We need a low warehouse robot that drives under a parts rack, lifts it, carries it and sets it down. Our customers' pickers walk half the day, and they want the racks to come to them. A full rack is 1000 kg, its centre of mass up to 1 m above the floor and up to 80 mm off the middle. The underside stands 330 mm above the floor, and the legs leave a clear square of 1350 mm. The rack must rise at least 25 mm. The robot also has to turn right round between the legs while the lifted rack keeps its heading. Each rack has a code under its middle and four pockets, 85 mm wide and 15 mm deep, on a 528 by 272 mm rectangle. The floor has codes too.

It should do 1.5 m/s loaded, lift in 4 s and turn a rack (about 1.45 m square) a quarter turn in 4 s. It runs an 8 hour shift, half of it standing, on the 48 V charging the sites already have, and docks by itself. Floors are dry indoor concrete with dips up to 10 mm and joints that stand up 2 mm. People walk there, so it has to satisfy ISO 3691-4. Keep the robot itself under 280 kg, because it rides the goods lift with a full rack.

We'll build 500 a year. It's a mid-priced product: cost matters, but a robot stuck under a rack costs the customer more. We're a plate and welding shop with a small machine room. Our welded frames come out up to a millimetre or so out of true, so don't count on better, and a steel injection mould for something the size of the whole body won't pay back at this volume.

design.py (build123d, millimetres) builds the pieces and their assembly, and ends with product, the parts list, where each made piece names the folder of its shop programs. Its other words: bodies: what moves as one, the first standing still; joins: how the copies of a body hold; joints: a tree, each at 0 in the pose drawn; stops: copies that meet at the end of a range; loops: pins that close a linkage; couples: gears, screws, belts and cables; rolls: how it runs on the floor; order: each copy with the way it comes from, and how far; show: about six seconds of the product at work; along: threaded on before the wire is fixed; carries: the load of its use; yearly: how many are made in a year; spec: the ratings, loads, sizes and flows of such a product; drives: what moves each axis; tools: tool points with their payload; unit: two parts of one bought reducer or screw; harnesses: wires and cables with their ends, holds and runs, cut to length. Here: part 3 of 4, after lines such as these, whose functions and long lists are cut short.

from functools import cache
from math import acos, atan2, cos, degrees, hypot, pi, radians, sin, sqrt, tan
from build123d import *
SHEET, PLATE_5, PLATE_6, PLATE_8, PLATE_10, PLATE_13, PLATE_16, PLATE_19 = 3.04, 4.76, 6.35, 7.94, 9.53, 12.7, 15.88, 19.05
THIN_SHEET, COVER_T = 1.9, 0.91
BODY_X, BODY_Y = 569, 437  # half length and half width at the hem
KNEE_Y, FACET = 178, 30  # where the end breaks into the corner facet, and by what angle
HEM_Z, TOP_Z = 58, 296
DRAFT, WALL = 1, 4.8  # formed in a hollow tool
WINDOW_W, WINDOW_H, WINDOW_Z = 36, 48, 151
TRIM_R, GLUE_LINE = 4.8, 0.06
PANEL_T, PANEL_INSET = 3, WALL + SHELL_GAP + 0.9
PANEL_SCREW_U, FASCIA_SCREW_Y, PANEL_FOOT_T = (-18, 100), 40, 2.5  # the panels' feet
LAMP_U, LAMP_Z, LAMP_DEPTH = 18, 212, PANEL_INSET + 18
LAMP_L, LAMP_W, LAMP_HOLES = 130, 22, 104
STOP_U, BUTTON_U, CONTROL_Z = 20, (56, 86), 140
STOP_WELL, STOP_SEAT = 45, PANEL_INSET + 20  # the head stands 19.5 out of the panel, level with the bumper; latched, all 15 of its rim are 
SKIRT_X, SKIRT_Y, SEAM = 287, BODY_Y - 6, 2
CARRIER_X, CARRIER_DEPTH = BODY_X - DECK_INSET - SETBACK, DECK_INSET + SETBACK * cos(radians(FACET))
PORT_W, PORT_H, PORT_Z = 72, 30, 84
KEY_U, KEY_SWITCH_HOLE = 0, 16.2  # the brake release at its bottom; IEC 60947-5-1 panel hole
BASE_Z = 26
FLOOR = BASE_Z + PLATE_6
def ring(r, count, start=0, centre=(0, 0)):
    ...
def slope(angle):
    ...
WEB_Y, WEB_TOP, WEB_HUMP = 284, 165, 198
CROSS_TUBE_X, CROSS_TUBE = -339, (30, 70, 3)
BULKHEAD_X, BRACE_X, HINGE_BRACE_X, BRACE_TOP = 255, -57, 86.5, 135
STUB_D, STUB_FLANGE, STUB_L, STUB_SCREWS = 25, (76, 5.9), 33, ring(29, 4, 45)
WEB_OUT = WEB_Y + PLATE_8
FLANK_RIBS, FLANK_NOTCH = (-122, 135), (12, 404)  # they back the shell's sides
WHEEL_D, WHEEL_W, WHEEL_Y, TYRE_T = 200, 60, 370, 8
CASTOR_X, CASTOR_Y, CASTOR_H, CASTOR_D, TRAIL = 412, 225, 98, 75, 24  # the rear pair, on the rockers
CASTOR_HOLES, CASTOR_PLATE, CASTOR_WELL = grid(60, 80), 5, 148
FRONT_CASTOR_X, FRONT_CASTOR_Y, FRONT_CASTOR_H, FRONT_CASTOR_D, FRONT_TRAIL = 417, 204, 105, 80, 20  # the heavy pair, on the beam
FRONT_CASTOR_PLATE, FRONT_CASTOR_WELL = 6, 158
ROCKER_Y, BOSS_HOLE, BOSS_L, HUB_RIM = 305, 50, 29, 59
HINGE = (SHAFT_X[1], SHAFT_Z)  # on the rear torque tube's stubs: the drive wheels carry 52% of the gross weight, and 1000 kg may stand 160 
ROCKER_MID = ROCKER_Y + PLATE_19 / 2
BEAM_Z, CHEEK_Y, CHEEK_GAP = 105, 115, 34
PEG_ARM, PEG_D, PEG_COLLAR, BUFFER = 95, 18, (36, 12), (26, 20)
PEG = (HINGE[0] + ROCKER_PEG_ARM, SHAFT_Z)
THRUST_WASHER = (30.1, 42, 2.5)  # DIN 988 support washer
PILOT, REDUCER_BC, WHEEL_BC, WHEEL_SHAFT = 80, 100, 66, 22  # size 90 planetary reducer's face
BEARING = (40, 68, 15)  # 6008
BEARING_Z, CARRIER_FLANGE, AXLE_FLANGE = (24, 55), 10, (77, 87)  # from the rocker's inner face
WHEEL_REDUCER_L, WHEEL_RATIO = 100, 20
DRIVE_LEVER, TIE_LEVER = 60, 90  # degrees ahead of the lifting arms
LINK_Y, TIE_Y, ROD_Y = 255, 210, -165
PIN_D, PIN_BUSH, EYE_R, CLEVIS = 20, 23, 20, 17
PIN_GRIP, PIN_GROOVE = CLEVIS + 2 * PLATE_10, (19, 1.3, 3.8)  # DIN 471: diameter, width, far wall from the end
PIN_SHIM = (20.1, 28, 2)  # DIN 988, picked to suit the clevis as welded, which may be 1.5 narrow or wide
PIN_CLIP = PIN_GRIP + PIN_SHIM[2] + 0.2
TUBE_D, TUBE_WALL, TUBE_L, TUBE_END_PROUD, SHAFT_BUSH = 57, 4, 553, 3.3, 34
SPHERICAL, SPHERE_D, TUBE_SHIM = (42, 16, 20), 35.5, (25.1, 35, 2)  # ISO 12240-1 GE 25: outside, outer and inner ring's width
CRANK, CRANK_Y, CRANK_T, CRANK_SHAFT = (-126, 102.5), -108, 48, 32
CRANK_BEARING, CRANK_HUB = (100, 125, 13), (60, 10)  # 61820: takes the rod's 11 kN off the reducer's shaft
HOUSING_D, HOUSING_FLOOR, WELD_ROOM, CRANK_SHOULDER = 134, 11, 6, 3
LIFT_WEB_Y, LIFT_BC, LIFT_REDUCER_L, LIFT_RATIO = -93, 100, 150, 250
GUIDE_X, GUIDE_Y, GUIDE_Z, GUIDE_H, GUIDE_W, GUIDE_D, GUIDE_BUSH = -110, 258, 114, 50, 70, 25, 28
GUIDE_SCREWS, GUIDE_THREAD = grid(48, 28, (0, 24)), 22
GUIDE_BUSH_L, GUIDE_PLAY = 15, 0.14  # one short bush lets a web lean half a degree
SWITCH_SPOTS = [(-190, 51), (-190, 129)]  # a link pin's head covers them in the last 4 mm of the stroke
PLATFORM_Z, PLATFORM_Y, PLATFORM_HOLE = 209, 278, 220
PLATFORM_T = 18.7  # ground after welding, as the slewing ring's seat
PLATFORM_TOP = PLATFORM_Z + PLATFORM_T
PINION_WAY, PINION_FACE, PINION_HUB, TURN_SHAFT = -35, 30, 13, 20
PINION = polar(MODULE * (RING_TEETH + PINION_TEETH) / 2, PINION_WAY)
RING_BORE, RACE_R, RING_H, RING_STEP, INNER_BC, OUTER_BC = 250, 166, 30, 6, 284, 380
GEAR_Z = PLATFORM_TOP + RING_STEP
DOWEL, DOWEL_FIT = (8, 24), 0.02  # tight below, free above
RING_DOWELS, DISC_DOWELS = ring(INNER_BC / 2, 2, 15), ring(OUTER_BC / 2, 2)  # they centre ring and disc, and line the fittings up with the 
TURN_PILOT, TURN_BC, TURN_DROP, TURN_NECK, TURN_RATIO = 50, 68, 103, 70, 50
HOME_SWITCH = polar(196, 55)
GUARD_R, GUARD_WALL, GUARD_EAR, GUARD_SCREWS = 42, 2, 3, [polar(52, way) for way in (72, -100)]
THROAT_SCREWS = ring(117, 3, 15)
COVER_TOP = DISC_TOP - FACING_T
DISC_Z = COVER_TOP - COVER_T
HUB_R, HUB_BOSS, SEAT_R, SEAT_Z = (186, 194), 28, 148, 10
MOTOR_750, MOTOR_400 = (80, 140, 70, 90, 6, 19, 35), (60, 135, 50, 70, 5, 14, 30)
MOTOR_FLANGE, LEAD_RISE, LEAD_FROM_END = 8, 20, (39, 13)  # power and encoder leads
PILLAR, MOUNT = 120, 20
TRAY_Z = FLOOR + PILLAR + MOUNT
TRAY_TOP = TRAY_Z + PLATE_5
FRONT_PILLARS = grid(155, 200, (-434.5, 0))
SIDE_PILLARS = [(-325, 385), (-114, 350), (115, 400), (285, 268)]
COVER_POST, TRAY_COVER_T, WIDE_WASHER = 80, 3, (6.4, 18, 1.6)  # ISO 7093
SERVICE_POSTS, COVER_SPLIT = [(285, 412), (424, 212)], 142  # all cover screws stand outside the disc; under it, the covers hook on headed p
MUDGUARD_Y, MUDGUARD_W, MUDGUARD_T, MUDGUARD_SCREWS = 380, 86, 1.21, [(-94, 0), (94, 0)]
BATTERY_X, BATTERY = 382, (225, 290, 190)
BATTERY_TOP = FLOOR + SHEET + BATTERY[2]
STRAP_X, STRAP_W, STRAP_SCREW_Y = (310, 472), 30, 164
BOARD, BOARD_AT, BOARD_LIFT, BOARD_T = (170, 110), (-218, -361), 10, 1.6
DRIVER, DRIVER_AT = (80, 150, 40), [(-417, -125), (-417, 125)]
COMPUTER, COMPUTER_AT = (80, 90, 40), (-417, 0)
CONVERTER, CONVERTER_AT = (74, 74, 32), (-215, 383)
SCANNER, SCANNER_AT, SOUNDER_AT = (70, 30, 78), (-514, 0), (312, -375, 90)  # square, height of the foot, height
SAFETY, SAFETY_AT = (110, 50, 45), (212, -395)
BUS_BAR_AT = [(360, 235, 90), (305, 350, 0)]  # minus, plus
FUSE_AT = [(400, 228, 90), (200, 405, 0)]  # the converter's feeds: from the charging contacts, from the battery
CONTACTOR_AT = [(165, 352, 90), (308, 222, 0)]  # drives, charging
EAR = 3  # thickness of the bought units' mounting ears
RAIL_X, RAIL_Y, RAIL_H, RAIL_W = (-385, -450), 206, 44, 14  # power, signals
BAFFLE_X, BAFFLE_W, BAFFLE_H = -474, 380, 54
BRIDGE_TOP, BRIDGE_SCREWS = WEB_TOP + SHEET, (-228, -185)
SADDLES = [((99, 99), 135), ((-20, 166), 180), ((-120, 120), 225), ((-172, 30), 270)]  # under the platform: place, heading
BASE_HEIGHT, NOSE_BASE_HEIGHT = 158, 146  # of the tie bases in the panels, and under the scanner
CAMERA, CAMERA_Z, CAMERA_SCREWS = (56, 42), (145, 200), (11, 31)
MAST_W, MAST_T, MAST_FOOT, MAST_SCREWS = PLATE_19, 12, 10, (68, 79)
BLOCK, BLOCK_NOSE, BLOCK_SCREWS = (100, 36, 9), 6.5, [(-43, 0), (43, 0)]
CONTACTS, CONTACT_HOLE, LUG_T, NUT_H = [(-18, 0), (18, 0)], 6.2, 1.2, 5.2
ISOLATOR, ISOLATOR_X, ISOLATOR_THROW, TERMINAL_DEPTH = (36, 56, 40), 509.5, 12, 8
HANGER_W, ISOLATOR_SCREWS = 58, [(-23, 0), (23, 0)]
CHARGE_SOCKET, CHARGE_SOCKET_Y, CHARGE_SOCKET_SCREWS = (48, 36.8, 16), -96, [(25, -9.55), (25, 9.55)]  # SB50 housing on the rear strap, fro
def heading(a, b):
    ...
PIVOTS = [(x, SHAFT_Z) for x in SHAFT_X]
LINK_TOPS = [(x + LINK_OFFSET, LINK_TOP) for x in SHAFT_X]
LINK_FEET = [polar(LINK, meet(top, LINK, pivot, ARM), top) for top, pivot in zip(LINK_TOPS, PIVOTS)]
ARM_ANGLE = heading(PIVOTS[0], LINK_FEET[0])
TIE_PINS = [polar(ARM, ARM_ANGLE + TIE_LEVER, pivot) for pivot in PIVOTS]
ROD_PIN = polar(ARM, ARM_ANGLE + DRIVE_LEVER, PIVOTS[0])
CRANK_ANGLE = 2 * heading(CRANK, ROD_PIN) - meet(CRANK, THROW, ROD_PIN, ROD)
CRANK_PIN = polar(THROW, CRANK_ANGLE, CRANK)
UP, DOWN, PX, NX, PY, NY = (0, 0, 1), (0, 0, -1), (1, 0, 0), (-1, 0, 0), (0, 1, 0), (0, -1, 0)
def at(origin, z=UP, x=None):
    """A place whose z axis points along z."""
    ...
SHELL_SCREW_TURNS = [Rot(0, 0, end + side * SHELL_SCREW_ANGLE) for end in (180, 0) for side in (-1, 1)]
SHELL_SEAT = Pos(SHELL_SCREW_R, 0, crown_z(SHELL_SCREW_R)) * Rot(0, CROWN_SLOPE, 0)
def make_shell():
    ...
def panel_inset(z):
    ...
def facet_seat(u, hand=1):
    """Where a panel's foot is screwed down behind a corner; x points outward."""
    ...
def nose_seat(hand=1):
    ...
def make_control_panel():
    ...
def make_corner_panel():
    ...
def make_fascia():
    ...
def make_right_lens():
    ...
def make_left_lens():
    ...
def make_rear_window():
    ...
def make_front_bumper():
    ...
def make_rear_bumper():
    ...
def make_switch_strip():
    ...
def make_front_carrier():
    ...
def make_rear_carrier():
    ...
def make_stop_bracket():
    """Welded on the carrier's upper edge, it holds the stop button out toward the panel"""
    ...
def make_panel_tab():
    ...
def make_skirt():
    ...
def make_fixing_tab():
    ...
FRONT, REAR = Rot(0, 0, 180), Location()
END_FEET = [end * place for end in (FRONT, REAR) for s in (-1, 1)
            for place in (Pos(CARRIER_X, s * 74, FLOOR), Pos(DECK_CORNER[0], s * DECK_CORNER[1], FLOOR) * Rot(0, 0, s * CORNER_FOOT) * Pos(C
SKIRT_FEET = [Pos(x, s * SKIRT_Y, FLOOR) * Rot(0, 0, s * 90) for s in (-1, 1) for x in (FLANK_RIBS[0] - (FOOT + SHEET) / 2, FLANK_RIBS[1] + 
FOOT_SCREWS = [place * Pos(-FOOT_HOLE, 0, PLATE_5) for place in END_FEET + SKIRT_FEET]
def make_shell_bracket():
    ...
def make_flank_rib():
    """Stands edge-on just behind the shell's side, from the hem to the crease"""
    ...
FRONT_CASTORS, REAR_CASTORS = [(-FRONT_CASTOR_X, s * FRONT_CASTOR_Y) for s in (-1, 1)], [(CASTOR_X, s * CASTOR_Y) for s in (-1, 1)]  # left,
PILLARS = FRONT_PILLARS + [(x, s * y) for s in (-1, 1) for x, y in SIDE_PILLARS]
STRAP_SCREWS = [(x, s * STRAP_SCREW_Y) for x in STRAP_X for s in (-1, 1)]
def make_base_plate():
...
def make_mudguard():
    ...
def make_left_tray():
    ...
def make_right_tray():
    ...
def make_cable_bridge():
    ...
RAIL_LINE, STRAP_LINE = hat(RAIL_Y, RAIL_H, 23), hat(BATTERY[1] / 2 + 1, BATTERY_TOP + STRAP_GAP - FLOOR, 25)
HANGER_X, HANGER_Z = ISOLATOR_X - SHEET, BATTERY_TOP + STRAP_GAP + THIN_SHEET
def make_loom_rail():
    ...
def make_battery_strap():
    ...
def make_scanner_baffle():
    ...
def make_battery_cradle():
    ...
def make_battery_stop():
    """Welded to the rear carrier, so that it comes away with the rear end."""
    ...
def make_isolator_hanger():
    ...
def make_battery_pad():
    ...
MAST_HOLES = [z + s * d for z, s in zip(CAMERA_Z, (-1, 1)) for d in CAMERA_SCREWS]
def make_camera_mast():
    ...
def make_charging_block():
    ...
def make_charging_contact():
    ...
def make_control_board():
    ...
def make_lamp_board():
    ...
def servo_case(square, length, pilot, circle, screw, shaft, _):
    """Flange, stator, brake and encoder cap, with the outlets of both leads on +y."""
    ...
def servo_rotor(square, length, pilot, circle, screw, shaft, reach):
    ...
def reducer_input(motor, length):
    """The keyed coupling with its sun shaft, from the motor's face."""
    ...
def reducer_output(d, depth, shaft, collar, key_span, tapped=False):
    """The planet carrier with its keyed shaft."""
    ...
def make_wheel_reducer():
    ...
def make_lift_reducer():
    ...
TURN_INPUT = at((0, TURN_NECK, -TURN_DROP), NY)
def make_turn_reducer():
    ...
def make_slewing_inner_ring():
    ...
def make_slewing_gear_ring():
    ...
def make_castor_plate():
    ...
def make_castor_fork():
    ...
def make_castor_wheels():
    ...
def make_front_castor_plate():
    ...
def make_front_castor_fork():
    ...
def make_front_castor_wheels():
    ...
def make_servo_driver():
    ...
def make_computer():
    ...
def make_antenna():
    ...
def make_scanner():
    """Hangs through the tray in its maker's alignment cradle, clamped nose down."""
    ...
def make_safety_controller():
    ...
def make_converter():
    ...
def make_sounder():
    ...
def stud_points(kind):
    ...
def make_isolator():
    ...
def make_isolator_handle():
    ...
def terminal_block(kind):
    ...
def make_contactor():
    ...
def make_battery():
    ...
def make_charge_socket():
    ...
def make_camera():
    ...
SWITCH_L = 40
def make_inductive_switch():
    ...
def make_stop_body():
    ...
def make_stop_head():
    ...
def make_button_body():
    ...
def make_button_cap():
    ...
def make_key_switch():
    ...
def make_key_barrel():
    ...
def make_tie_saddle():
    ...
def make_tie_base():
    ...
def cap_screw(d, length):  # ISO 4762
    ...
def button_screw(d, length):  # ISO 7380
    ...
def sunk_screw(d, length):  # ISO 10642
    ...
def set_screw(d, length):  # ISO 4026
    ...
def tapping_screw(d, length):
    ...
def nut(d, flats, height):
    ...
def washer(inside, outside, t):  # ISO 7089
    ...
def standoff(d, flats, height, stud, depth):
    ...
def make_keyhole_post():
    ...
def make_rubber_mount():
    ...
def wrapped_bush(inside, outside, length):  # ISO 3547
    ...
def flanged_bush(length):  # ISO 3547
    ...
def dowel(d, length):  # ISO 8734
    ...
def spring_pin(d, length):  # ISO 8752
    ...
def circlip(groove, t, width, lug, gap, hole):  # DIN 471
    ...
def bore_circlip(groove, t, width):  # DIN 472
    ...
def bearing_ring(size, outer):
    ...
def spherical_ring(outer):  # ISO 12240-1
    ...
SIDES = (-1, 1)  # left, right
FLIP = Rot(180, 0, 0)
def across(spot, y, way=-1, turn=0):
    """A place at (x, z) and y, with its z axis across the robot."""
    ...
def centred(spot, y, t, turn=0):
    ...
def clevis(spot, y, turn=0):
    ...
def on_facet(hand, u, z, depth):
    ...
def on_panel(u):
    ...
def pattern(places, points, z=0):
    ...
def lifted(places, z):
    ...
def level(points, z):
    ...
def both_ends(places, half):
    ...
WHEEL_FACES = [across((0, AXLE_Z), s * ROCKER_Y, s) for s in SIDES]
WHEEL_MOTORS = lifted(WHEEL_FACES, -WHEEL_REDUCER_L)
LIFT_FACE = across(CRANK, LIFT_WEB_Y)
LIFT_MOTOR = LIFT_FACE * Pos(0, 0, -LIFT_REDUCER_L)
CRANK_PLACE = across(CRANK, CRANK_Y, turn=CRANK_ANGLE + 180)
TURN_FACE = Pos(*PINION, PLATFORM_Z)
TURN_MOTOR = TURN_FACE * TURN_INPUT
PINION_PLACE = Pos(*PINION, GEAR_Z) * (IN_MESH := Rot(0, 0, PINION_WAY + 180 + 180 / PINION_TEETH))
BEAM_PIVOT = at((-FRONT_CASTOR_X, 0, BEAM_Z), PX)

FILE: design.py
CASTOR_SEATS = level(FRONT_CASTORS, FRONT_CASTOR_H - FRONT_CASTOR_PLATE) + level(REAR_CASTORS, CASTOR_H - CASTOR_PLATE)  # under the plates
CASTOR_AXLES = [*[across((x + FRONT_TRAIL, FRONT_CASTOR_D / 2), y) for x, y in FRONT_CASTORS], *[across((x + TRAIL, CASTOR_D / 2), y) for x, y in REAR_CASTORS]]
BOSSES = [*[across(HINGE, s * ROCKER_MID, s) for s in SIDES], BEAM_PIVOT]
TUBES = [across(pivot, 0) for pivot in PIVOTS]
STUBS = [*[across(pivot, s * WEB_OUT, s) for pivot in PIVOTS for s in SIDES], BEAM_PIVOT * FLIP * Pos(0, 0, CHEEK_OUT)]
PEGS = [across(PEG, s * WEB_OUT, s) for s in SIDES]
TUBE_BEARINGS = both_ends(TUBES, TUBE_L / 2 + TUBE_END_PROUD - SPHERICAL[1] / 2)
LEVERS = [[(s * y, turn) for y, turn in ((TIE_Y, TIE_LEVER), (LINK_Y, 0)) for s in SIDES] for _ in PIVOTS]
LEVERS[0].insert(0, (ROD_Y, DRIVE_LEVER))
LINKS = [(foot, top, s * LINK_Y) for foot, top in zip(LINK_FEET, LINK_TOPS) for s in SIDES]
PINS = [*[(foot, y) for foot, _, y in LINKS], *[(top, y) for _, top, y in LINKS], *[(pin, s * TIE_Y) for pin in TIE_PINS for s in SIDES], (ROD_PIN, ROD_Y)]
PIN_PLACES = [across(spot, y, 1 if y < 0 else -1) * Pos(0, 0, -PIN_GRIP / 2) for spot, y in PINS]  # heads outboard
CRANK_PIN_PLACE = across(CRANK_PIN, CRANK_Y - CRANK_T)
GUIDES = [Pos(GUIDE_X, s * GUIDE_Y, 0) * Rot(0, 0, 90 - 90 * s) for s in SIDES]
CAMERAS = [Pos(0, 0, CAMERA_Z[0]) * FLIP, Pos(0, 0, CAMERA_Z[1])]
SWITCHES = [*[across(spot, 5 - WEB_Y, 1) for spot in SWITCH_SPOTS], Pos(*HOME_SWITCH, GEAR_Z - 2)]
STOPS, BUTTONS = [end * on_facet(-1, STOP_U, CONTROL_Z, STOP_SEAT) for end in (FRONT, REAR)], [on_panel(u) for u in BUTTON_U]
KEY_SWITCH = on_facet(1, KEY_U, PORT_Z, CARRIER_DEPTH - SHEET)
LAMPS = [end * on_facet(hand, LAMP_U, LAMP_Z, LAMP_DEPTH + BOARD_T) for end in (FRONT, REAR) for hand in SIDES]
PANEL_SEATS = [*[FRONT * seat for s in SIDES for seat in (nose_seat(s), facet_seat(PANEL_SCREW_U[1], s))], *[facet_seat(u, s) for s in SIDES for u in PANEL_SCREW_U]]
PORT = at((CARRIER_X, 0, PORT_Z), PX)
CONTACT_BACKS = [place * FLIP for place in pattern([PORT], CONTACTS, -BLOCK[2])]
ISOLATOR_PLACE = at((ISOLATOR_X, 0, WINDOW_Z), PX)
SOCKET_PLACE = Pos(STRAP_X[1], CHARGE_SOCKET_Y, HANGER_Z) * Rot(0, 0, 90)
MUDGUARDS = [on_tray(0, s * MUDGUARD_Y) for s in SIDES]
TRAY_POSTS, HOOK_POSTS, PILLAR_POSTS = [[(x, s * y) for s in SIDES for x, y in posts] for posts in (SERVICE_POSTS, SIDE_PILLARS[1:], SIDE_PILLARS[:1])]
SCREW_POSTS, TRAY_COVER_Z = TRAY_POSTS + PILLAR_POSTS, TRAY_TOP + COVER_POST
TRAY_COVERS = [Pos(0, 0, TRAY_COVER_Z + TRAY_COVER_T) * FLIP, Pos(0, 0, TRAY_COVER_Z)]
TERMINALS = {  # place, kind, lugs on each stud
    "Fuse holder-1": (FUSE_AT[0], "fuse", (1, 1)), "Fuse holder-2": (FUSE_AT[1], "fuse", (1, 1)), "Bus bar-2": (BUS_BAR_AT[1], "bus bar", (2, 1, 1)),
    "Bus bar-1": (BUS_BAR_AT[0], "bus bar", (1, 2, 2)), "Contactor-1": (CONTACTOR_AT[0], "contactor", (1, 2)), "Contactor-2": (CONTACTOR_AT[1], "contactor", (2, 1))}
TERMINAL_NUTS = [on_tray(*spot) * Pos(x, y, z + lugs * LUG_T) for spot, kind, counts in TERMINALS.values() for (x, y, z), lugs in zip(stud_points(kind), counts)]


def inside_panel(end, hand, u):
    """A place on the inner face of a black panel; hand 0 is the straight middle."""
    z = BASE_HEIGHT if hand else NOSE_BASE_HEIGHT
    depth = panel_inset(z) + PANEL_T
    return end * (on_facet(hand, u, z, depth) if hand else at((BODY_X - depth, u, z), PX)) * Rot(-DRAFT, 0, 0) * FLIP


TIE_BASES = [*[("Fascia-1", inside_panel(FRONT, hand, u)) for hand, u in ((1, 90), (1, -25), (0, 85), (0, 0), (0, -85), (-1, -25))],
             ("Control panel-1", inside_panel(REAR, -1, -25)), ("Corner panel-1", inside_panel(REAR, 1, -25)),
             *[("Rear carrier-1", at((CARRIER_X, y, z), NX)) for y, z in ((-86, 101), (62, 101), (-86, 74))],
             ("Battery strap-2", Pos(STRAP_X[1], 122, HANGER_Z)), ("Battery strap-2", at((STRAP_X[1], STRAP_LINE[3][0] + THIN_SHEET, 208), PY)),
             ("Right tray-1", on_tray(388, 294, 130)), ("Battery strap-2", Pos(STRAP_X[1], 70, HANGER_Z) * Rot(0, 0, 90))]
PANE = at((BODY_X - WALL - GLUE_LINE - (WINDOW_Z - HEM_Z) * slope(DRAFT), 0, WINDOW_Z), PX) * Rot(-DRAFT, 0, 0) * FLIP

if __name__ == "__main__":
    def copies_of(piece, places):
        return [place * piece for place in places]

    assembly = Compound(children=[
        Pos(0, 0, BASE_Z) * make_base_plate(),  # Base plate-1
        *copies_of(make_side_web(), [centred((0, 0), s * (WEB_Y + PLATE_8 / 2), PLATE_8) for s in SIDES]),  # Side web
        across((CROSS_TUBE_X + CROSS_TUBE[0] / 2, FLOOR + CROSS_TUBE[1] / 2), 0) * make_cross_tube(),  # Cross tube-1
        at((BULKHEAD_X, 0, 0), PX) * make_bulkhead(),  # Bulkhead-1
        across((0, 0), LIFT_WEB_Y) * make_lift_web(),  # Lift web-1
        at((BRACE_X, 0, 0), PX) * make_lift_brace(),  # Lift brace-1
        at((HINGE_BRACE_X, 0, 0), PX) * make_hinge_brace(),  # Hinge brace-1
        *copies_of(make_beam_cheek(), [at((-FRONT_CASTOR_X + x, 0, 0), PX) for x in (-CHEEK_OUT, CHEEK_GAP / 2)]),  # Beam cheek
        *copies_of(make_nose_rib(), [centred((0, 0), s * (CHEEK_Y + PLATE_10 / 2), PLATE_10) for s in SIDES]),  # Nose rib
        *copies_of(make_shell_bracket(), SHELL_SCREW_TURNS),  # Shell bracket
        *copies_of(make_flank_rib(), [at((x - s * SHEET / 2, 0, 0), (s, 0, 0), (0, s, 0)) for s in SIDES for x in FLANK_RIBS]),  # Flank rib
        Pos(BATTERY_X, 0, FLOOR) * make_battery_cradle(),  # Battery cradle-1
        *copies_of(make_lift_stub(), STUBS[:2]),  # Lift stub
        *copies_of(make_hinge_stub(), STUBS[2:4]),  # Hinge stub
        STUBS[4] * make_beam_pin(),  # Beam pin-1
        *copies_of(sunk_screw(6, 16), pattern(STUBS, STUB_SCREWS, STUB_FLANGE[1] - 0.08)),  # Stub screw
        *copies_of(circlip(28.6, 1.5, 3.5, 5, 4.2, 2), lifted(STUBS[2:4], HINGE_CLIP)),  # Shaft circlip
        *copies_of(washer(*THRUST_WASHER), lifted(STUBS[2:4], HINGE_CLIP - THRUST_WASHER[2])),  # Thrust washer
        *copies_of(make_stop_peg(), PEGS),  # Stop peg
        *copies_of(washer(PEG_D - 0.3, *BUFFER), lifted(PEGS, PEG_COLLAR[1])),  # Peg buffer
        BEAM_PIVOT * Pos(PEG_ARM, 0, -CHEEK_OUT - 1) * spring_pin(PEG_D, 55),  # Stop pin-1

        *copies_of(make_rocker(), [centred((0, 0), s * ROCKER_MID, PLATE_19) for s in SIDES]),  # Rocker
        BEAM_PIVOT * Pos(0, 0, -PLATE_19 / 2) * make_beam(),  # Beam-1
        *copies_of(make_pivot_boss(), [place * FLIP for place in BOSSES]),  # Pivot boss
        *copies_of(flanged_bush(16), both_ends(BOSSES, BOSS_L / 2)),  # Pivot bush
        *copies_of(make_beam_pad(), level(FRONT_CASTORS, FRONT_CASTOR_H)),  # Beam pad
        *copies_of(make_castor_pad(), [Pos(*REAR_CASTORS[0], CASTOR_H + PLATE_16) * FLIP, Pos(*REAR_CASTORS[1], CASTOR_H)]),  # Castor pad
        *copies_of(make_front_castor_plate(), level(FRONT_CASTORS, 0)),  # Front castor plate
        *copies_of(make_front_castor_fork(), level(FRONT_CASTORS, 0)),  # Front castor fork
        *copies_of(make_front_castor_wheels(), CASTOR_AXLES[:2]),  # Front castor wheels
        *copies_of(make_castor_plate(), level(REAR_CASTORS, 0)),  # Castor plate
        *copies_of(make_castor_fork(), level(REAR_CASTORS, 0)),  # Castor fork
        *copies_of(make_castor_wheels(), CASTOR_AXLES[2:]),  # Castor wheels
        *copies_of(cap_screw(8, 16), [p * FLIP for p in pattern(CASTOR_SEATS, CASTOR_HOLES)]),  # Castor screw

        *copies_of(make_wheel_carrier(), WHEEL_FACES),  # Wheel carrier
        *copies_of(cap_screw(8, 25), pattern(WHEEL_FACES, ring(REDUCER_BC / 2, 4), PLATE_19 + CARRIER_FLANGE)),  # Carrier screw
        *copies_of(cap_screw(8, 45), pattern(WHEEL_FACES, ring(REDUCER_BC / 2, 4, 45), PLATE_19 + CARRIER_FLANGE)),  # Wheel reducer screw
        *copies_of(bearing_ring(BEARING, outer=True), [face * Pos(0, 0, z) for face in WHEEL_FACES for z in BEARING_Z]),  # Bearing outer ring
        *copies_of(bearing_ring(BEARING, outer=False), [face * Pos(0, 0, z) for face in WHEEL_FACES for z in BEARING_Z]),  # Bearing inner ring
        *copies_of(make_axle_spacer(), lifted(WHEEL_FACES, BEARING_Z[0] + BEARING[2])),  # Axle spacer
        *copies_of(make_housing_spacer(), lifted(WHEEL_FACES, BEARING_Z[0] + BEARING[2])),  # Housing spacer
        *copies_of(bore_circlip(71, 2.5, 5), lifted(WHEEL_FACES, BEARING_Z[1] + BEARING[2])),  # Bore circlip
        *copies_of(make_axle(), WHEEL_FACES),  # Axle
        *copies_of(circlip(37.5, 1.75, 4.4, 6, 5.6, 2.5), lifted(WHEEL_FACES, BEARING_Z[0] - 1.75)),  # Axle circlip
        *copies_of(make_wheel(), lifted(WHEEL_FACES, WHEEL_Y - ROCKER_Y)),  # Wheel
        *copies_of(make_tyre(), lifted(WHEEL_FACES, WHEEL_Y - ROCKER_Y)),  # Tyre
        *copies_of(cap_screw(8, 16), pattern(WHEEL_FACES, ring(WHEEL_BC / 2, 6), WHEEL_Y - ROCKER_Y + WHEEL_W / 2)),  # Wheel screw
        *copies_of(make_wheel_reducer(), WHEEL_FACES),  # Wheel reducer
        *copies_of(reducer_output(64, 55, WHEEL_SHAFT, 11, (16, 48)), WHEEL_FACES),  # Wheel reducer output
        *copies_of(reducer_input(MOTOR_750, WHEEL_REDUCER_L - 55.5), WHEEL_MOTORS),  # Wheel reducer input
        *copies_of(servo_case(*MOTOR_750), [*WHEEL_MOTORS, LIFT_MOTOR]),  # Large servo
        *copies_of(servo_rotor(*MOTOR_750), [*WHEEL_MOTORS, LIFT_MOTOR]),  # Large servo rotor
        *copies_of(cap_screw(6, 20), [p * FLIP for p in pattern([*WHEEL_MOTORS, LIFT_MOTOR], ring(MOTOR_750[3] / 2, 4, 45), -MOTOR_FLANGE)]),  # Large servo screw

        LIFT_FACE * make_lift_reducer(),  # Lift reducer-1
        LIFT_FACE * Rot(0, 0, CRANK_ANGLE + 180) * reducer_output(84, 90, CRANK_SHAFT, CRANK_FROM_FACE, (15.5, 60.5)),  # Lift reducer output-1
        LIFT_MOTOR * reducer_input(MOTOR_750, LIFT_REDUCER_L - 90.5),  # Lift reducer input-1
        LIFT_FACE * make_crank_housing(),  # Crank housing-1
        *copies_of(sunk_screw(8, 40), pattern([LIFT_FACE], LIFT_SCREWS, PLATE_13 + HOUSING_FLOOR - 0.04)),  # Lift reducer screw
        LIFT_FACE * Pos(0, 0, CRANK_BEARING_Z) * bearing_ring(CRANK_BEARING, outer=True),  # Crank bearing outer ring-1
        LIFT_FACE * Pos(0, 0, CRANK_BEARING_Z) * bearing_ring(CRANK_BEARING, outer=False),  # Crank bearing inner ring-1
        CRANK_PLACE * make_crank(),  # Crank-1
        CRANK_PLACE * at((SET_SCREW_R, 0, SET_SCREW_Z), PX) * set_screw(8, 10),  # Crank set screw-1
        CRANK_PIN_PLACE * make_crank_pin(),  # Crank pin-1
        centred(CRANK_PIN, ROD_Y, PLATE_16, heading(CRANK_PIN, ROD_PIN)) * make_connecting_rod(),  # Connecting rod-1
        *copies_of(make_torque_tube(), TUBES),  # Torque tube
        *copies_of(make_tube_end(), both_ends(TUBES, TUBE_L / 2)),  # Tube end
        *copies_of(spherical_ring(outer=True), TUBE_BEARINGS),  # Tube bearing outer ring
        *copies_of(spherical_ring(outer=False), TUBE_BEARINGS),  # Tube bearing inner ring
        *copies_of(washer(*TUBE_SHIM), lifted(TUBE_BEARINGS, SPHERICAL[2] / 2 + 0.1)),  # Tube shim
        *copies_of(make_lever_plate(), [p for pivot, levers in zip(PIVOTS, LEVERS) for y, turn in levers for p in clevis(pivot, y, ARM_ANGLE + turn)[::1 if y > 0 else -1]]),  # Lever plate
        *copies_of(make_lift_link(), [centred(foot, y, PLATE_16, heading(foot, top)) for foot, top, y in LINKS]),  # Lift link
        *copies_of(make_tie_rod(), [centred(TIE_PINS[0], s * TIE_Y, PLATE_16) for s in SIDES]),  # Tie rod
        *copies_of(wrapped_bush(PIN_D, PIN_BUSH, 15), [centred(spot, y, 15) for spot, y in [*PINS, (CRANK_PIN, ROD_Y)]]),  # Link bush
        *copies_of(make_link_pin(), PIN_PLACES),  # Link pin
        *copies_of(washer(*PIN_SHIM), lifted(PIN_PLACES, PIN_GRIP + 0.1)),  # Pin shim
        *copies_of(circlip(19, 1.2, 2.6, 4, 3.6, 2), lifted(PIN_PLACES, PIN_CLIP) + lifted([CRANK_PIN_PLACE], CRANK_PIN_FREE)),  # Pin circlip
        *copies_of(make_guide_block(), lifted(GUIDES, GUIDE_Z)),  # Guide block
        *copies_of(wrapped_bush(GUIDE_D, GUIDE_BUSH, GUIDE_BUSH_L), lifted(GUIDES, GUIDE_Z + GUIDE_H - GUIDE_BUSH_L - 1)),  # Guide bush
        *copies_of(cap_screw(8, 25), pattern([across((GUIDE_X, GUIDE_Z), s * WEB_OUT, s) for s in SIDES], GUIDE_SCREWS)),  # Guide screw
        *copies_of(make_guide_post(), lifted(GUIDES, POST_FOOT)),  # Guide post
        *copies_of(make_end_washer(), washers := [*[p * FLIP for p in lifted(GUIDES, POST_FOOT)], *lifted(GUIDES, PLATFORM_TOP), PINION_PLACE * Pos(0, 0, PINION_FACE - PINION_RECESS)]),  # End washer
        *copies_of(cap_screw(8, 20), lifted(washers, PLATE_5)),  # End screw
        *copies_of(make_inductive_switch(), SWITCHES),  # Inductive switch
        *copies_of(nut(12, 18, 6), [*[across(spot, -WEB_OUT) for spot in SWITCH_SPOTS], Pos(*HOME_SWITCH, PLATFORM_Z) * FLIP]),  # Switch nut

        Pos(0, 0, PLATFORM_Z) * make_platform(),  # Platform-1
        *copies_of(make_platform_lug(), [p for _, top, y in LINKS for p in clevis(top, y)]),  # Platform lug
        *copies_of(make_tie_saddle(), saddles := [Pos(*spot, PLATFORM_Z) * Rot(0, 0, way) * FLIP for spot, way in SADDLES]),  # Tie saddle
        *copies_of(button_screw(4, 10), lifted(saddles, 3)),  # Saddle screw
        Pos(0, 0, PLATFORM_TOP) * make_slewing_inner_ring(),  # Slewing inner ring-1
        Pos(0, 0, GEAR_Z) * make_slewing_gear_ring(),  # Slewing gear ring-1
        *copies_of(cap_screw(8, 35), level(ring(INNER_BC / 2, 12), PLATFORM_TOP + RING_H - 8)),  # Slewing ring screw
        *copies_of(dowel(*DOWEL), lifted(level(RING_DOWELS, PLATFORM_TOP) + level(DISC_DOWELS, GEAR_Z + RING_H), -DOWEL[1] / 2)),  # Dowel
        TURN_FACE * make_turn_reducer(),  # Turn reducer-1
        TURN_FACE * IN_MESH * reducer_output(54, TURN_DROP - 7, TURN_SHAFT, GEAR_Z - PINION_HUB - PLATFORM_Z, (12, 42), tapped=True),  # Turn reducer output-1
        TURN_MOTOR * reducer_input(MOTOR_400, TURN_NECK - 5),  # Turn reducer input-1
        *copies_of(sunk_screw(6, 30), pattern([TURN_FACE], TURN_SCREWS, PLATFORM_T - 0.08)),  # Turn reducer screw
        TURN_MOTOR * servo_case(*MOTOR_400),  # Small servo-1
        TURN_MOTOR * servo_rotor(*MOTOR_400),  # Small servo rotor-1
        *copies_of(cap_screw(5, 20), [p * FLIP for p in pattern([TURN_MOTOR], ring(MOTOR_400[3] / 2, 4, 45), -MOTOR_FLANGE)]),  # Small servo screw
        PINION_PLACE * make_pinion(),  # Pinion-1
        Pos(*PINION, PLATFORM_TOP) * make_pinion_guard(),  # Pinion guard-1
        Pos(0, 0, PLATFORM_TOP) * make_throat_plate(),  # Throat plate-1
        *copies_of(button_screw(4, 10), pattern([Pos(*PINION, PLATFORM_TOP)], GUARD_SCREWS, GUARD_EAR) + level(THROAT_SCREWS, PLATFORM_TOP + COVER_T)),  # Guard screw
        Pos(0, 0, DISC_Z) * make_disc(),  # Disc-1
        *copies_of(cap_screw(10, 35), level(DISC_BOLTS, DISC_Z - DISC_COUNTERBORE[1])),  # Disc screw
        Pos(0, 0, DISC_Z) * make_disc_cover(),  # Disc cover-1
        *copies_of(button_screw(4, 10), level(RIM_SCREWS, COVER_TOP)),  # Cover screw
        Pos(0, 0, COVER_TOP) * make_facing(),  # Facing-1
        *copies_of(make_locating_cone(), level(FITTINGS, COVER_TOP)),  # Locating cone
        *copies_of(cap_screw(8, 20), level(FITTINGS, COVER_TOP + FITTING_SEAT)),  # Cone screw
        Pos(0, 0, DISC_Z - SEAT_Z) * make_centre_ring(),  # Centre ring-1
        *copies_of(button_screw(4, 20), level(RING_SCREWS[::2], DISC_Z) + level(RING_SCREWS[1::2], COVER_TOP)),  # Centre ring screw

        centred((0, 0), 0, MAST_W) * make_camera_mast(),  # Camera mast-1
        *copies_of(cap_screw(6, 16), level([(x, 0) for x in MAST_SCREWS], FLOOR + MAST_FOOT)),  # Mast screw
        *copies_of(make_camera(), CAMERAS),  # Camera
        *copies_of(cap_screw(4, 20), [at((CAMERA[0] / 2 + MAST_T, 0, z), PX) for z in MAST_HOLES]),  # Camera screw
        Pos(0, 0, WEB_TOP) * make_cable_bridge(),  # Cable bridge-1
        *copies_of(cap_screw(5, 12), level([(x, LIFT_WEB_Y - PLATE_13 / 2) for x in BRIDGE_SCREWS], BRIDGE_TOP)),  # Bridge screw
        Pos(BATTERY_X, 0, FLOOR + SHEET) * make_battery(),  # Battery-1
        *copies_of(make_battery_strap(), [Pos(x, 0, FLOOR) * Rot(0, 0, 90) for x in STRAP_X]),  # Battery strap
        *copies_of(cap_screw(6, 8), level(STRAP_SCREWS, FLOOR + THIN_SHEET)),  # Strap screw
        *copies_of(make_battery_pad(), level([(x, s * (BATTERY[1] / 2 - 20)) for x in STRAP_X for s in SIDES], BATTERY_TOP)),  # Battery pad
        Pos(0, 0, FLOOR) * make_battery_stop(),  # Battery stop-1
        Location() * make_isolator_hanger(),  # Isolator hanger-1
        ISOLATOR_PLACE * make_isolator(),  # Isolator-1
        ISOLATOR_PLACE * make_isolator_handle(),  # Isolator handle-1
        *copies_of(cap_screw(3, 6), pattern([ISOLATOR_PLACE], ISOLATOR_SCREWS, EAR)),  # Isolator screw
        SOCKET_PLACE * make_charge_socket(),  # Charge socket-1
        *copies_of(cap_screw(3, 20), pattern([SOCKET_PLACE], CHARGE_SOCKET_SCREWS, CHARGE_SOCKET[2])),  # Socket screw
        *copies_of(standoff(6, 13, PILLAR, 6, 20), level(PILLARS, FLOOR)),  # Pillar
        *copies_of(make_rubber_mount(), level(PILLARS, FLOOR + PILLAR)),  # Rubber mount
        Pos(0, 0, TRAY_Z) * make_front_tray(),  # Front tray-1
        Pos(0, 0, TRAY_Z) * make_left_tray(),  # Left tray-1
        Pos(0, 0, TRAY_Z) * make_right_tray(),  # Right tray-1
        *copies_of(button_screw(6, 12), level(FRONT_PILLARS, TRAY_TOP) + level(SCREW_POSTS, TRAY_COVER_Z + TRAY_COVER_T + WIDE_WASHER[2])),  # Tray screw
        *copies_of(washer(*WIDE_WASHER), level(SCREW_POSTS, TRAY_COVER_Z + TRAY_COVER_T)),  # Cover washer
        *copies_of(standoff(6, 10, COVER_POST, 12, 15), level(SCREW_POSTS, TRAY_TOP)),  # Cover post
        *copies_of(nut(6, 10, NUT_H), level(TRAY_POSTS, TRAY_Z - NUT_H)),  # Post nut
        *copies_of(make_keyhole_post(), level(HOOK_POSTS, TRAY_TOP)),  # Keyhole post
        *copies_of(make_tray_cover(), TRAY_COVERS),  # Tray cover
        *copies_of(make_service_cover(), TRAY_COVERS),  # Service cover
        *copies_of(make_mudguard(), MUDGUARDS),  # Mudguard
        *copies_of(cap_screw(4, 6), pattern(MUDGUARDS, MUDGUARD_SCREWS, MUDGUARD_T)),  # Mudguard screw
        *copies_of(make_servo_driver(), level(DRIVER_AT, TRAY_TOP)),  # Servo driver

        on_tray(*COMPUTER_AT) * make_computer(),  # Computer-1
        on_tray(*COMPUTER_AT) * Pos(0, 25, COMPUTER[2]) * make_antenna(),  # Antenna-1
        on_tray(*SCANNER_AT, 90) * make_scanner(),  # Scanner-1
        on_tray(BAFFLE_X, 0) * make_scanner_baffle(),  # Scanner baffle-1
        *copies_of(make_loom_rail(), [on_tray(x, 0, 90) for x in RAIL_X]),  # Loom rail
        on_tray(*SOUNDER_AT) * make_sounder(),  # Sounder-1
        on_tray(*CONVERTER_AT) * make_converter(),  # Converter-1
        on_tray(*SAFETY_AT) * make_safety_controller(),  # Safety controller-1
        *copies_of(terminal_block("bus bar"), [on_tray(*place) for place in BUS_BAR_AT]),  # Bus bar
        *copies_of(terminal_block("fuse"), [on_tray(*place) for place in FUSE_AT]),  # Fuse holder
        *copies_of(make_contactor(), [on_tray(*place) for place in CONTACTOR_AT]),  # Contactor
        *copies_of(cap_screw(4, 8), FRONT_SCREWS + LEFT_SCREWS + RIGHT_SCREWS),  # Unit screw
        *copies_of(cap_screw(4, 6), level(RAIL_SCREWS + BAFFLE_SCREWS, TRAY_TOP + THIN_SHEET)),  # Short screw
        *copies_of(standoff(3, 5.5, BOARD_LIFT, 6, 6), level(BOARD_POSTS, TRAY_TOP)),  # Board post
        on_tray(*BOARD_AT) * Pos(0, 0, BOARD_LIFT) * make_control_board(),  # Control board-1
        *copies_of(cap_screw(3, 6), level(BOARD_POSTS, TRAY_TOP + BOARD_LIFT + BOARD_T)),  # Board screw

        FRONT * make_front_carrier(),  # Front carrier-1
        REAR * make_rear_carrier(),  # Rear carrier-1
        *copies_of(make_skirt(), [across((0, 0), s * SKIRT_Y, s) for s in SIDES]),  # Skirt
        *copies_of(make_fixing_tab(), END_FEET + SKIRT_FEET),  # Fixing tab
        *copies_of(cap_screw(6, 12), FOOT_SCREWS),  # Tab screw
        *copies_of(make_switch_strip(), [FRONT, REAR]),  # Switch strip
        FRONT * make_front_bumper(),  # Front bumper-1
        REAR * make_rear_bumper(),  # Rear bumper-1
        FRONT * make_fascia(),  # Fascia-1
        REAR * make_control_panel(),  # Control panel-1
        REAR * make_corner_panel(),  # Corner panel-1
        *copies_of(make_panel_tab(), lifted(PANEL_SEATS, -PLATE_5)),  # Panel tab
        *copies_of(button_screw(4, 8), lifted(PANEL_SEATS, PANEL_FOOT_T)),  # Panel screw
        *copies_of(make_left_lens(), [FRONT, REAR]),  # Left lens
        *copies_of(make_right_lens(), [FRONT, REAR]),  # Right lens
        *copies_of(make_lamp_board(), LAMPS),  # Lamp board
        *copies_of(tapping_screw(2.9, 9.5), [p * FLIP for p in pattern(LAMPS, [(s * LAMP_HOLES / 2, 0) for s in SIDES])]),  # Lamp screw
        *copies_of(make_stop_bracket(), [end * Rot(0, 0, -FACET) * Pos(0, -STOP_U, 0) for end in (FRONT, REAR)]),  # Stop bracket
        *copies_of(make_stop_body(), STOPS),  # Stop button
        *copies_of(make_stop_head(), STOPS),  # Stop button head
        *copies_of(nut(22, 27, 6), lifted(STOPS, -SHEET - 6)),  # Stop button nut
        *copies_of(make_button_body(), BUTTONS),  # Push button
        *copies_of(make_button_cap(), BUTTONS),  # Push button cap
        *copies_of(nut(19, 22, 3), lifted(BUTTONS, -PANEL_T - 3)),  # Push button nut
        KEY_SWITCH * make_key_switch(),  # Key switch-1
        KEY_SWITCH * make_key_barrel(),  # Key barrel-1
        KEY_SWITCH * Pos(0, 0, -SHEET - 3) * nut(16, 19, 3),  # Key switch nut-1
        *copies_of(make_tie_base(), [place for _, place in TIE_BASES]),  # Tie base
        PORT * make_charging_block(),  # Charging block-1
        *copies_of(cap_screw(3, 12), [p * FLIP for p in pattern([PORT], BLOCK_SCREWS, -BLOCK[2])]),  # Block screw
        *copies_of(make_charging_contact(), pattern([PORT], CONTACTS, BLOCK_NOSE)),  # Charging contact
        *copies_of(nut(6, 10, NUT_H), CONTACT_BACKS + lifted(CONTACT_BACKS, NUT_H + LUG_T)),  # Contact nut
        *copies_of(nut(6, 10, NUT_H), TERMINAL_NUTS),  # Terminal nut
        Location() * make_shell(),  # Shell-1
        PANE * make_rear_window(),  # Rear window-1
        *copies_of(washer(6.4, 12, 1.6), seats := [turn * SHELL_SEAT for turn in SHELL_SCREW_TURNS]),  # Shell washer
        *copies_of(button_screw(6, 12), lifted(seats, 1.6)),  # Shell screw
    ])


# ---------------------------------------------------------------- Pieces
def some(piece, first, last=None):
    return [f"{piece}-{k}" for k in range(first, (last or first) + 1)]


def nth(piece, k, count):
    """The k-th set of count copies, from 1."""
    return some(piece, (k - 1) * count + 1, k * count)


def each(k, *pieces):
    return [f"{piece}-{k}" for piece in pieces]


def made(material, finish, *pieces):
    return {name: {"folder": name.lower().replace(" ", "_"), "material": material, "finish": finish} for name in pieces}


def thread(d, places, z0, z1, male=False, pitch=None, frame=Location()):
    pitch = pitch or {3: 0.5, 4: 0.7, 5: 0.8, 6: 1, 8: 1.25, 10: 1.5}[d]
    return [{"male": male, "d": d, "pitch": pitch, "from": (frame * Pos(x, y, z0)).position, "to": (frame * Pos(x, y, z1)).position} for x, y in places]


def bought(name, material, finish, grams, threads=()):
    return {"bought": name, "material": material, "finish": finish, "grams": grams, **({"threads": threads} if threads else {})}


def motor_threads(motor, frame):
    return thread(motor[4], ring(motor[3] / 2, 4, 45), 0, 15, frame=frame)


def stud_threads(kind):
    return [thread(6, [(x, y)], z, z + 12, True)[0] for x, y, z in stud_points(kind)]


MIDDLE = [(0, 0)]
LARGE_SERVO = "servo motor 48 V 750 W, 2.39 N m, 3000 rpm, 80 mm flange, with 24 V spring brake and absolute encoder"
SMALL_SERVO = "servo motor 48 V 400 W, 1.27 N m, 3000 rpm, 60 mm flange, with 24 V spring brake and absolute encoder"
WHEEL_REDUCER = f"planetary reducer size 90, {WHEEL_RATIO}:1, 120 N m, sealed, with key"
LIFT_REDUCER = f"planetary reducer size 120, {LIFT_RATIO}:1, 450 N m, taper roller output bearings, with key"
TURN_REDUCER = f"right-angle planetary reducer size 80, {TURN_RATIO}:1, 90 N m, taper roller output bearings for 3200 N radial at 40 mm, with key"
SLEWING_RING = "four-point ball slewing bearing 250 x 438 x 36, sealed, external gear module 3, 144 teeth, with dowel holes and home mark"
CASTOR = "twin-wheel AGV swivel castor 75, antistatic polyurethane under 10 Mohm, plate 100 x 80, 300 kg"  # the treads drain the robot's static charge
FRONT_CASTOR = "heavy-duty twin-wheel AGV swivel castor 80 x 40, antistatic polyurethane under 10 Mohm, plate 100 x 80, 105 high, 500 kg"
WHEEL_BEARING = "ball bearing 6008-2RS, 40 x 68 x 15"
CRANK_BALLS = "ball bearing 61820-2RS/C3, 100 x 125 x 13"
TUBE_BEARING = "spherical plain bearing GE25-UK, maintenance-free, 25 x 42 x 20"
BREAKER = "battery isolator: two-pole DC circuit breaker 80 V 50 A, hydraulic-magnetic, carries 100 A for 10 s, slide handle, shrouded screw terminals"
STOP_BUTTON = "emergency stop button 22 mm, short body, 40 mm head, twist release, 2 NC"
PUSH_BUTTON = "metal push button 19 mm, momentary, raised, 2 NO"
RELEASE_KEY = "key switch 16 mm, low-profile, spring return, 1 NO, with leads"
FRAME_STEEL, BLACK = "structural steel S355", "black paint"

pieces = {
    **made(FRAME_STEEL, BLACK, "Base plate", "Side web", "Cross tube", "Bulkhead", "Lift web", "Lift brace", "Hinge brace", "Beam cheek", "Nose rib", "Stop peg", "Shell bracket", "Fixing tab", "Panel tab", "Flank rib"),
    **made(FRAME_STEEL, "dark grey paint", "Rocker", "Beam", "Beam pad", "Castor pad", "Torque tube", "Lever plate", "Platform", "Platform lug"),
    **made(FRAME_STEEL, "zinc steel", "Lift link", "Tie rod", "Connecting rod", "End washer"),
    **made("steel DC01", BLACK, "Battery cradle", "Battery stop", "Front carrier", "Rear carrier", "Stop bracket", "Skirt", "Scanner baffle", "Throat plate"),
    **made("steel DC01", "zinc steel", "Battery strap", "Isolator hanger", "Loom rail", "Cable bridge"),
    **made("alloy steel 42CrMo4", "steel", "Lift stub", "Hinge stub", "Beam pin", "Link pin", "Crank pin", "Guide post", "Axle", "Pinion"),
    **made("steel C45", "blackened steel", "Wheel carrier", "Axle spacer", "Housing spacer", "Crank housing", "Locating cone", "Pivot boss", "Tube end"),
    **made("alloy steel 42CrMo4", "blackened steel", "Crank"),
    **made("ductile iron", "grey paint", "Wheel"),
    **made("TPU", "#b5482a rubber", "Tyre"),
    **made("aluminium A356", BLACK, "Disc", "Centre ring"),
    **made("aluminium 6061-T6", "aluminium", "Guide block", "Camera mast"),
    **made("aluminium 5052-H32", "aluminium", "Front tray", "Left tray", "Right tray", "Mudguard"),
    **made("PC V0", "dark grey plastic", "Tray cover", "Service cover"),
    **made("aluminium 5052-H32", "black anodised", "Disc cover"),
    **made("rubber NBR", "#4b4548 rubber", "Facing"),
    **made("rubber EPDM", "black rubber", "Front bumper", "Rear bumper"),
    **made("ABS", "#f58a14 paint", "Shell"),
    **made("PC-ABS", "black plastic", "Fascia", "Control panel", "Corner panel", "Pinion guard"),
    **made("PC", "#c4c6cf plastic", "Left lens", "Right lens"),
    **made("acrylic", "#1c1210 plastic", "Rear window"),
    **made("acetal (POM)", "black plastic", "Charging block"),
    **made("brass C360", "nickel", "Charging contact"),
    **made("FR4", "green", "Control board"),
    **made("FR4", "white", "Lamp board"),
    **{name: {"bought": size} for size, names in {  # screws in metal go in with medium thread locker, which is no join here
        "ISO4762 M3x6": ["Board screw", "Isolator screw"], "ISO4762 M3x12": ["Block screw"], "ISO4762 M3x20": ["Socket screw"], "ISO4762 M4x6": ["Short screw", "Mudguard screw"], "ISO4762 M4x8": ["Unit screw"], "ISO4762 M4x20": ["Camera screw"],
        "ISO4762 M5x12": ["Bridge screw"], "ISO4762 M5x20": ["Small servo screw"], "ISO4762 M6x8": ["Strap screw"], "ISO4762 M6x12": ["Tab screw"], "ISO4762 M6x16": ["Mast screw"],
        "ISO4762 M6x20": ["Large servo screw"], "ISO4762 M8x16": ["Castor screw", "Wheel screw"], "ISO4762 M8x20": ["End screw", "Cone screw"],
        "ISO4762 M8x25": ["Carrier screw", "Guide screw"], "ISO4762 M8x35": ["Slewing ring screw"], "ISO4762 M8x45": ["Wheel reducer screw"], "ISO4762 M10x35": ["Disc screw"],
        "ISO7380 M4x8": ["Panel screw"], "ISO7380 M4x10": ["Saddle screw", "Guard screw"], "ISO7380 M6x12": ["Tray screw"],
        "ISO10642 M6x30": ["Turn reducer screw"], "ISO10642 M6x16": ["Stub screw"], "ISO10642 M8x40": ["Lift reducer screw"], "ISO4026 M8x10": ["Crank set screw"],
        "TAPPING 2.9x9.5": ["Lamp screw"], "ISO4032 M6": ["Contact nut", "Terminal nut", "Post nut"], "ISO4035 M12x1": ["Switch nut"]}.items() for name in names},
    "Shell screw": {"bought": "ISO7380 M6x12", "finish": "blackened steel"},
    "Shell washer": {"bought": "ISO7089 M6", "finish": "blackened steel"},
    "Centre ring screw": {"bought": "ISO7380 M4x20", "finish": "blackened steel"},
    "Cover screw": {"bought": "ISO7380 M4x10", "finish": "blackened steel"},
    "Stop pin": bought("slotted spring pin ISO 8752 18 x 55", "spring steel", "blackened steel", 68),
    "Shaft circlip": {**bought("shaft circlip DIN 471 30 x 1.5, groove 28.6 x 1.6", "spring steel", "blackened steel", 3.2), "flexible": True},
    "Pin circlip": {**bought("shaft circlip DIN 471 20 x 1.2, groove 19 x 1.3", "spring steel", "blackened steel", 1.3), "flexible": True},
    "Axle circlip": {**bought("shaft circlip DIN 471 40 x 1.75, groove 37.5 x 1.85", "spring steel", "blackened steel", 6), "flexible": True},
    "Bore circlip": {**bought("bore circlip DIN 472 68 x 2.5", "spring steel", "blackened steel", 19), "flexible": True},
    "Pivot bush": bought("flanged composite bush 30 x 34 x 16, flange 42", "steel with bronze and PTFE lining", "bronze", 31),
    "Tube bearing outer ring": bought(TUBE_BEARING, "steel with PTFE lining", "steel", 60),
    "Tube bearing inner ring": bought(TUBE_BEARING, "bearing steel 100Cr6", "steel", 60),
    "Tube shim": bought("shim ring DIN 988 25 x 35 x 2, picked from 1 to 3 for 0.4 of end float", "steel", "steel", 7),
    "Pin shim": bought("shim ring DIN 988 20 x 28 x 2, picked from 0.5 to 3.5 for 0.2 to 0.4 of end float", "steel", "steel", 4.7),
    "Thrust washer": bought("hardened support washer DIN 988 S 30 x 42 x 2.5", "spring steel", "steel", 13),
    "Cover washer": bought("large washer ISO 7093 M6, 6.4 x 18 x 1.6", "steel", "zinc steel", 2.8),
    "Peg buffer": bought("buffer sleeve 26 x 20, stretch fit on 18, 95 Shore A", "polyurethane rubber", "#b5482a rubber", 7),
    "Dowel": bought("dowel pin ISO 8734 8 x 24", "steel", "steel", 9),
    "Link bush": bought("wrapped composite bush 20 x 23 x 15", "steel with bronze and PTFE lining", "bronze", 11),
    "Guide bush": bought("wrapped composite bush 25 x 28 x 15", "steel with bronze and PTFE lining", "bronze", 14),
    "Bearing outer ring": bought(WHEEL_BEARING, "bearing steel 100Cr6", "steel", 115),
    "Bearing inner ring": bought(WHEEL_BEARING, "bearing steel 100Cr6", "steel", 80),
    "Crank bearing outer ring": bought(CRANK_BALLS, "bearing steel 100Cr6", "steel", 180),
    "Crank bearing inner ring": bought(CRANK_BALLS, "bearing steel 100Cr6", "steel", 140),
    "Castor plate": bought(CASTOR, "steel", "zinc steel", 390),
    "Castor fork": bought(CASTOR, "steel", "zinc steel", 520),
    "Castor wheels": bought(CASTOR, "polyurethane", "#b5482a plastic", 590),
    "Front castor plate": bought(FRONT_CASTOR, "steel", "zinc steel", 510),
    "Front castor fork": bought(FRONT_CASTOR, "steel", "zinc steel", 620),
    "Front castor wheels": bought(FRONT_CASTOR, "polyurethane", "#b5482a plastic", 1070),
    "Large servo": bought(LARGE_SERVO, "aluminium", BLACK, 2300),
    "Large servo rotor": bought(LARGE_SERVO, "steel", "steel", 850),
    "Small servo": bought(SMALL_SERVO, "aluminium", BLACK, 1300),
    "Small servo rotor": bought(SMALL_SERVO, "steel", "steel", 450),
    "Wheel reducer": bought(WHEEL_REDUCER, "steel", "aluminium", 1950, thread(8, ring(REDUCER_BC / 2, 4, 45), 0, -20) + motor_threads(MOTOR_750, Pos(0, 0, -WHEEL_REDUCER_L))),
    "Wheel reducer output": bought(WHEEL_REDUCER, "steel", "steel", 1150),
    "Wheel reducer input": bought(WHEEL_REDUCER, "steel", "steel", 180),
    "Lift reducer": bought(LIFT_REDUCER, "steel", "aluminium", 5300, thread(8, LIFT_SCREWS, 0, -20) + motor_threads(MOTOR_750, Pos(0, 0, -LIFT_REDUCER_L))),
    "Lift reducer output": bought(LIFT_REDUCER, "steel", "steel", 3500),
    "Lift reducer input": bought(LIFT_REDUCER, "steel", "steel", 200),
    "Turn reducer": bought(TURN_REDUCER, "steel", "aluminium", 2200, thread(6, TURN_SCREWS, 0, -15) + motor_threads(MOTOR_400, TURN_INPUT)),
    "Turn reducer output": bought(TURN_REDUCER, "steel", "steel", 1400, thread(8, MIDDLE, 44, 24)),
    "Turn reducer input": bought(TURN_REDUCER, "steel", "steel", 150),
    "Slewing inner ring": bought(SLEWING_RING, "alloy steel 42CrMo4", "blackened steel", 8700),
    "Slewing gear ring": bought(SLEWING_RING, "alloy steel 42CrMo4", "blackened steel", 13000, thread(10, DISC_BOLTS, RING_H, RING_H - 22)),
    "Battery": bought("LiFePO4 battery pack 48 V 40 Ah with protection (BMS), thermistor, CAN and wake input", "steel", "#2c4a78 paint", 20000),
    "Battery pad": bought("self-adhesive EPDM foam pad 30 x 30 x 6", "EPDM foam", "black rubber", 1),
    "Servo driver": bought("two-axis servo driver 48 V, 2 x 20 A (60 A peak), CAN, precharge, braking chopper, safe stop 1, torque off and limited speed, a 24 V brake output, a release input and a 10-way feedback socket for each axis", "aluminium", "aluminium", 650),
    "Computer": bought("fanless navigation computer 24 V 15 W with Wi-Fi, CAN and two PoE ports", "aluminium", "dark grey paint", 400, thread(6.35, [(0, 25)], COMPUTER[2], COMPUTER[2] + 8, True, 0.706)),
    "Antenna": bought("Wi-Fi stub antenna, RP-SMA", "ABS", "black plastic", 8, thread(6.35, MIDDLE, 0, 9, pitch=0.706)),
    "Scanner": bought("safety laser scanner 24 V 4 W, type 3, PL d, 3 m protective field, two OSSD outputs, field input, CAN, in its alignment cradle", "PC", "black plastic", 400),
    "Camera": bought("code-reading camera with ring light, PoE 4 W", "aluminium", BLACK, 190, thread(4, [(0, z) for z in CAMERA_SCREWS], CAMERA[0] / 2, CAMERA[0] / 2 - 10, frame=Plane.YZ.location)),
    "Safety controller": bought("configurable safety controller 24 V 3 W, PL e, with test pulses, inputs for OSSDs and two 8k2 edges, reset latch, delayed outputs", "PA6", "yellow plastic", 250),
    "Inductive switch": bought("inductive proximity switch M12 x 1, 24 V, NPN, 4 mm flush", "brass", "nickel", 25, thread(12, MIDDLE, 0, 4 - SWITCH_L, True, 1)),
    "Sounder": bought("warning sounder 24 V 2 W", "ABS", "black plastic", 60),
    "Converter": bought("isolated DC-DC converter 48 V to 24 V 5 A, two diode-coupled inputs, potted", "aluminium", "aluminium", 290),
    "Isolator": bought(BREAKER, "PA6", "black plastic", 130),
    "Isolator handle": bought(BREAKER, "PA6", "dark grey plastic", 4),
    "Charge socket": bought("SB50 connector housing, grey, with two 10 mm2 crimp contacts", "PC", "grey plastic", 30),
    "Bus bar": bought("insulated bus bar 100 A, three M6 studs", "PA6", "black plastic", 70, stud_threads("bus bar")),
    "Fuse holder": bought("fuse holder 58 V, M6 studs, with 5 A fuse", "PA6", "black plastic", 50, stud_threads("fuse")),
    "Contactor": bought("sealed DC contactor 100 V 100 A, coil 24 V 2 W with suppressor, mirror contact, M6 studs", "PA6", "grey plastic", 190, stud_threads("contactor")),
    "Switch strip": bought("safety switch strip 14 x 4, closes when pressed, 8k2 end resistor, M5 socket", "TPE", "yellow plastic", 75),
    "Stop button": bought(STOP_BUTTON, "PA6", "black plastic", 25, thread(22, MIDDLE, -13, 0, True, 1.5)),
    "Stop button head": bought(STOP_BUTTON, "PA6", "#c4203a plastic", 14),
    "Stop button nut": bought("panel nut M22 x 1.5", "PA6", "grey plastic", 2, thread(22, MIDDLE, 0, 6, pitch=1.5)),
    "Push button": bought(PUSH_BUTTON, "stainless steel 304", "stainless steel", 22, thread(19, MIDDLE, -14, 0, True, 1)),
    "Push button cap": bought(PUSH_BUTTON, "stainless steel 304", "stainless steel", 5),
    "Push button nut": bought("panel nut M19 x 1", "brass", "nickel", 4, thread(19, MIDDLE, 0, 3, pitch=1)),
    "Key switch": bought(RELEASE_KEY, "brass", "blackened steel", 28, thread(16, MIDDLE, -7, 0, True, 1)),
    "Key barrel": bought(RELEASE_KEY, "brass", "blackened steel", 14),
    "Key switch nut": bought("panel nut M16 x 1", "brass", "nickel", 3, thread(16, MIDDLE, 0, 3, pitch=1)),
    "Pillar": bought("hexagon standoff M6 x 120, male-female, aluminium", "aluminium", "aluminium", 46, thread(6, MIDDLE, 0, -6, True) + thread(6, MIDDLE, PILLAR, PILLAR - 20)),
    "Cover post": bought("hexagon standoff M6 x 80, male-female, aluminium", "aluminium", "aluminium", 19, thread(6, MIDDLE, 0, -12, True) + thread(6, MIDDLE, COVER_POST, COVER_POST - 15)),
    "Keyhole post": bought("hexagon keyhole standoff M6 x 80, male, head 10, for a 3 mm panel, aluminium", "aluminium", "aluminium", 20, thread(6, MIDDLE, 0, -12, True)),
    "Board post": bought("hexagon standoff M3 x 10, male-female", "brass", "brass", 2, thread(3, MIDDLE, 0, -6, True) + thread(3, MIDDLE, BOARD_LIFT, BOARD_LIFT - 6)),
    "Rubber mount": bought("rubber buffer mount 20 x 20 M6, stud 18 mm and tapped hole", "steel and NR", "black rubber", 19, thread(6, MIDDLE, 0, -18, True) + thread(6, MIDDLE, MOUNT, MOUNT - 8)),
    "Tie base": bought("self-adhesive cable tie base 19 x 19", "PA6", "white plastic", 1),
    "Tie saddle": bought("cable tie mount 23 x 12 for M4", "PA6", "white plastic", 2),
}

# ---------------------------------------------------------------- Bodies, joins and joints
HANDS = {1: "left", 2: "right"}
CORNERS = {1: "front left", 2: "front right", 3: "rear left", 4: "rear right"}
CASTOR_ON = {1: "beam", 2: "beam", 3: "left rocker", 4: "right rocker"}
PADS = some("Beam pad", 1, 2) + some("Castor pad", 1, 2)
TUBE_BODY = {1: "front tube", 2: "rear tube"}
TUBE_PLATES = {1: some("Lever plate", 1, 10), 2: some("Lever plate", 11, 18)}
TUBE_PINS = {1: (1, 2, 9, 10, 13), 2: (3, 4, 11, 12)}
CONTROLS = [("front stop", "Stop button head-1", "Stop button-1", STOPS[0], 4), ("rear stop", "Stop button head-2", "Stop button-2", STOPS[1], 4),
            ("start button", "Push button cap-1", "Push button-1", BUTTONS[0], 2), ("reset button", "Push button cap-2", "Push button-2", BUTTONS[1], 2)]


def castor_part(k, part):
    return f"Front castor {part}-{k}" if CASTOR_ON[k] == "beam" else f"Castor {part}-{k - 2}"


def castor_seat(k):
    return [PADS[k - 1], castor_part(k, "plate"), *nth("Castor screw", k, 4)]


def pivot_parts(k):
    return [f"Pivot boss-{k}"] + nth("Pivot bush", k, 2)


def hinge(body, on, point, axis=PY, **more):
    return {"name": body, "type": "hinge", "on": on, "moves": body, "at": list(point), "axis": list(axis), **more}


def xz(spot, y=0):
    return [spot[0], y, spot[1]]
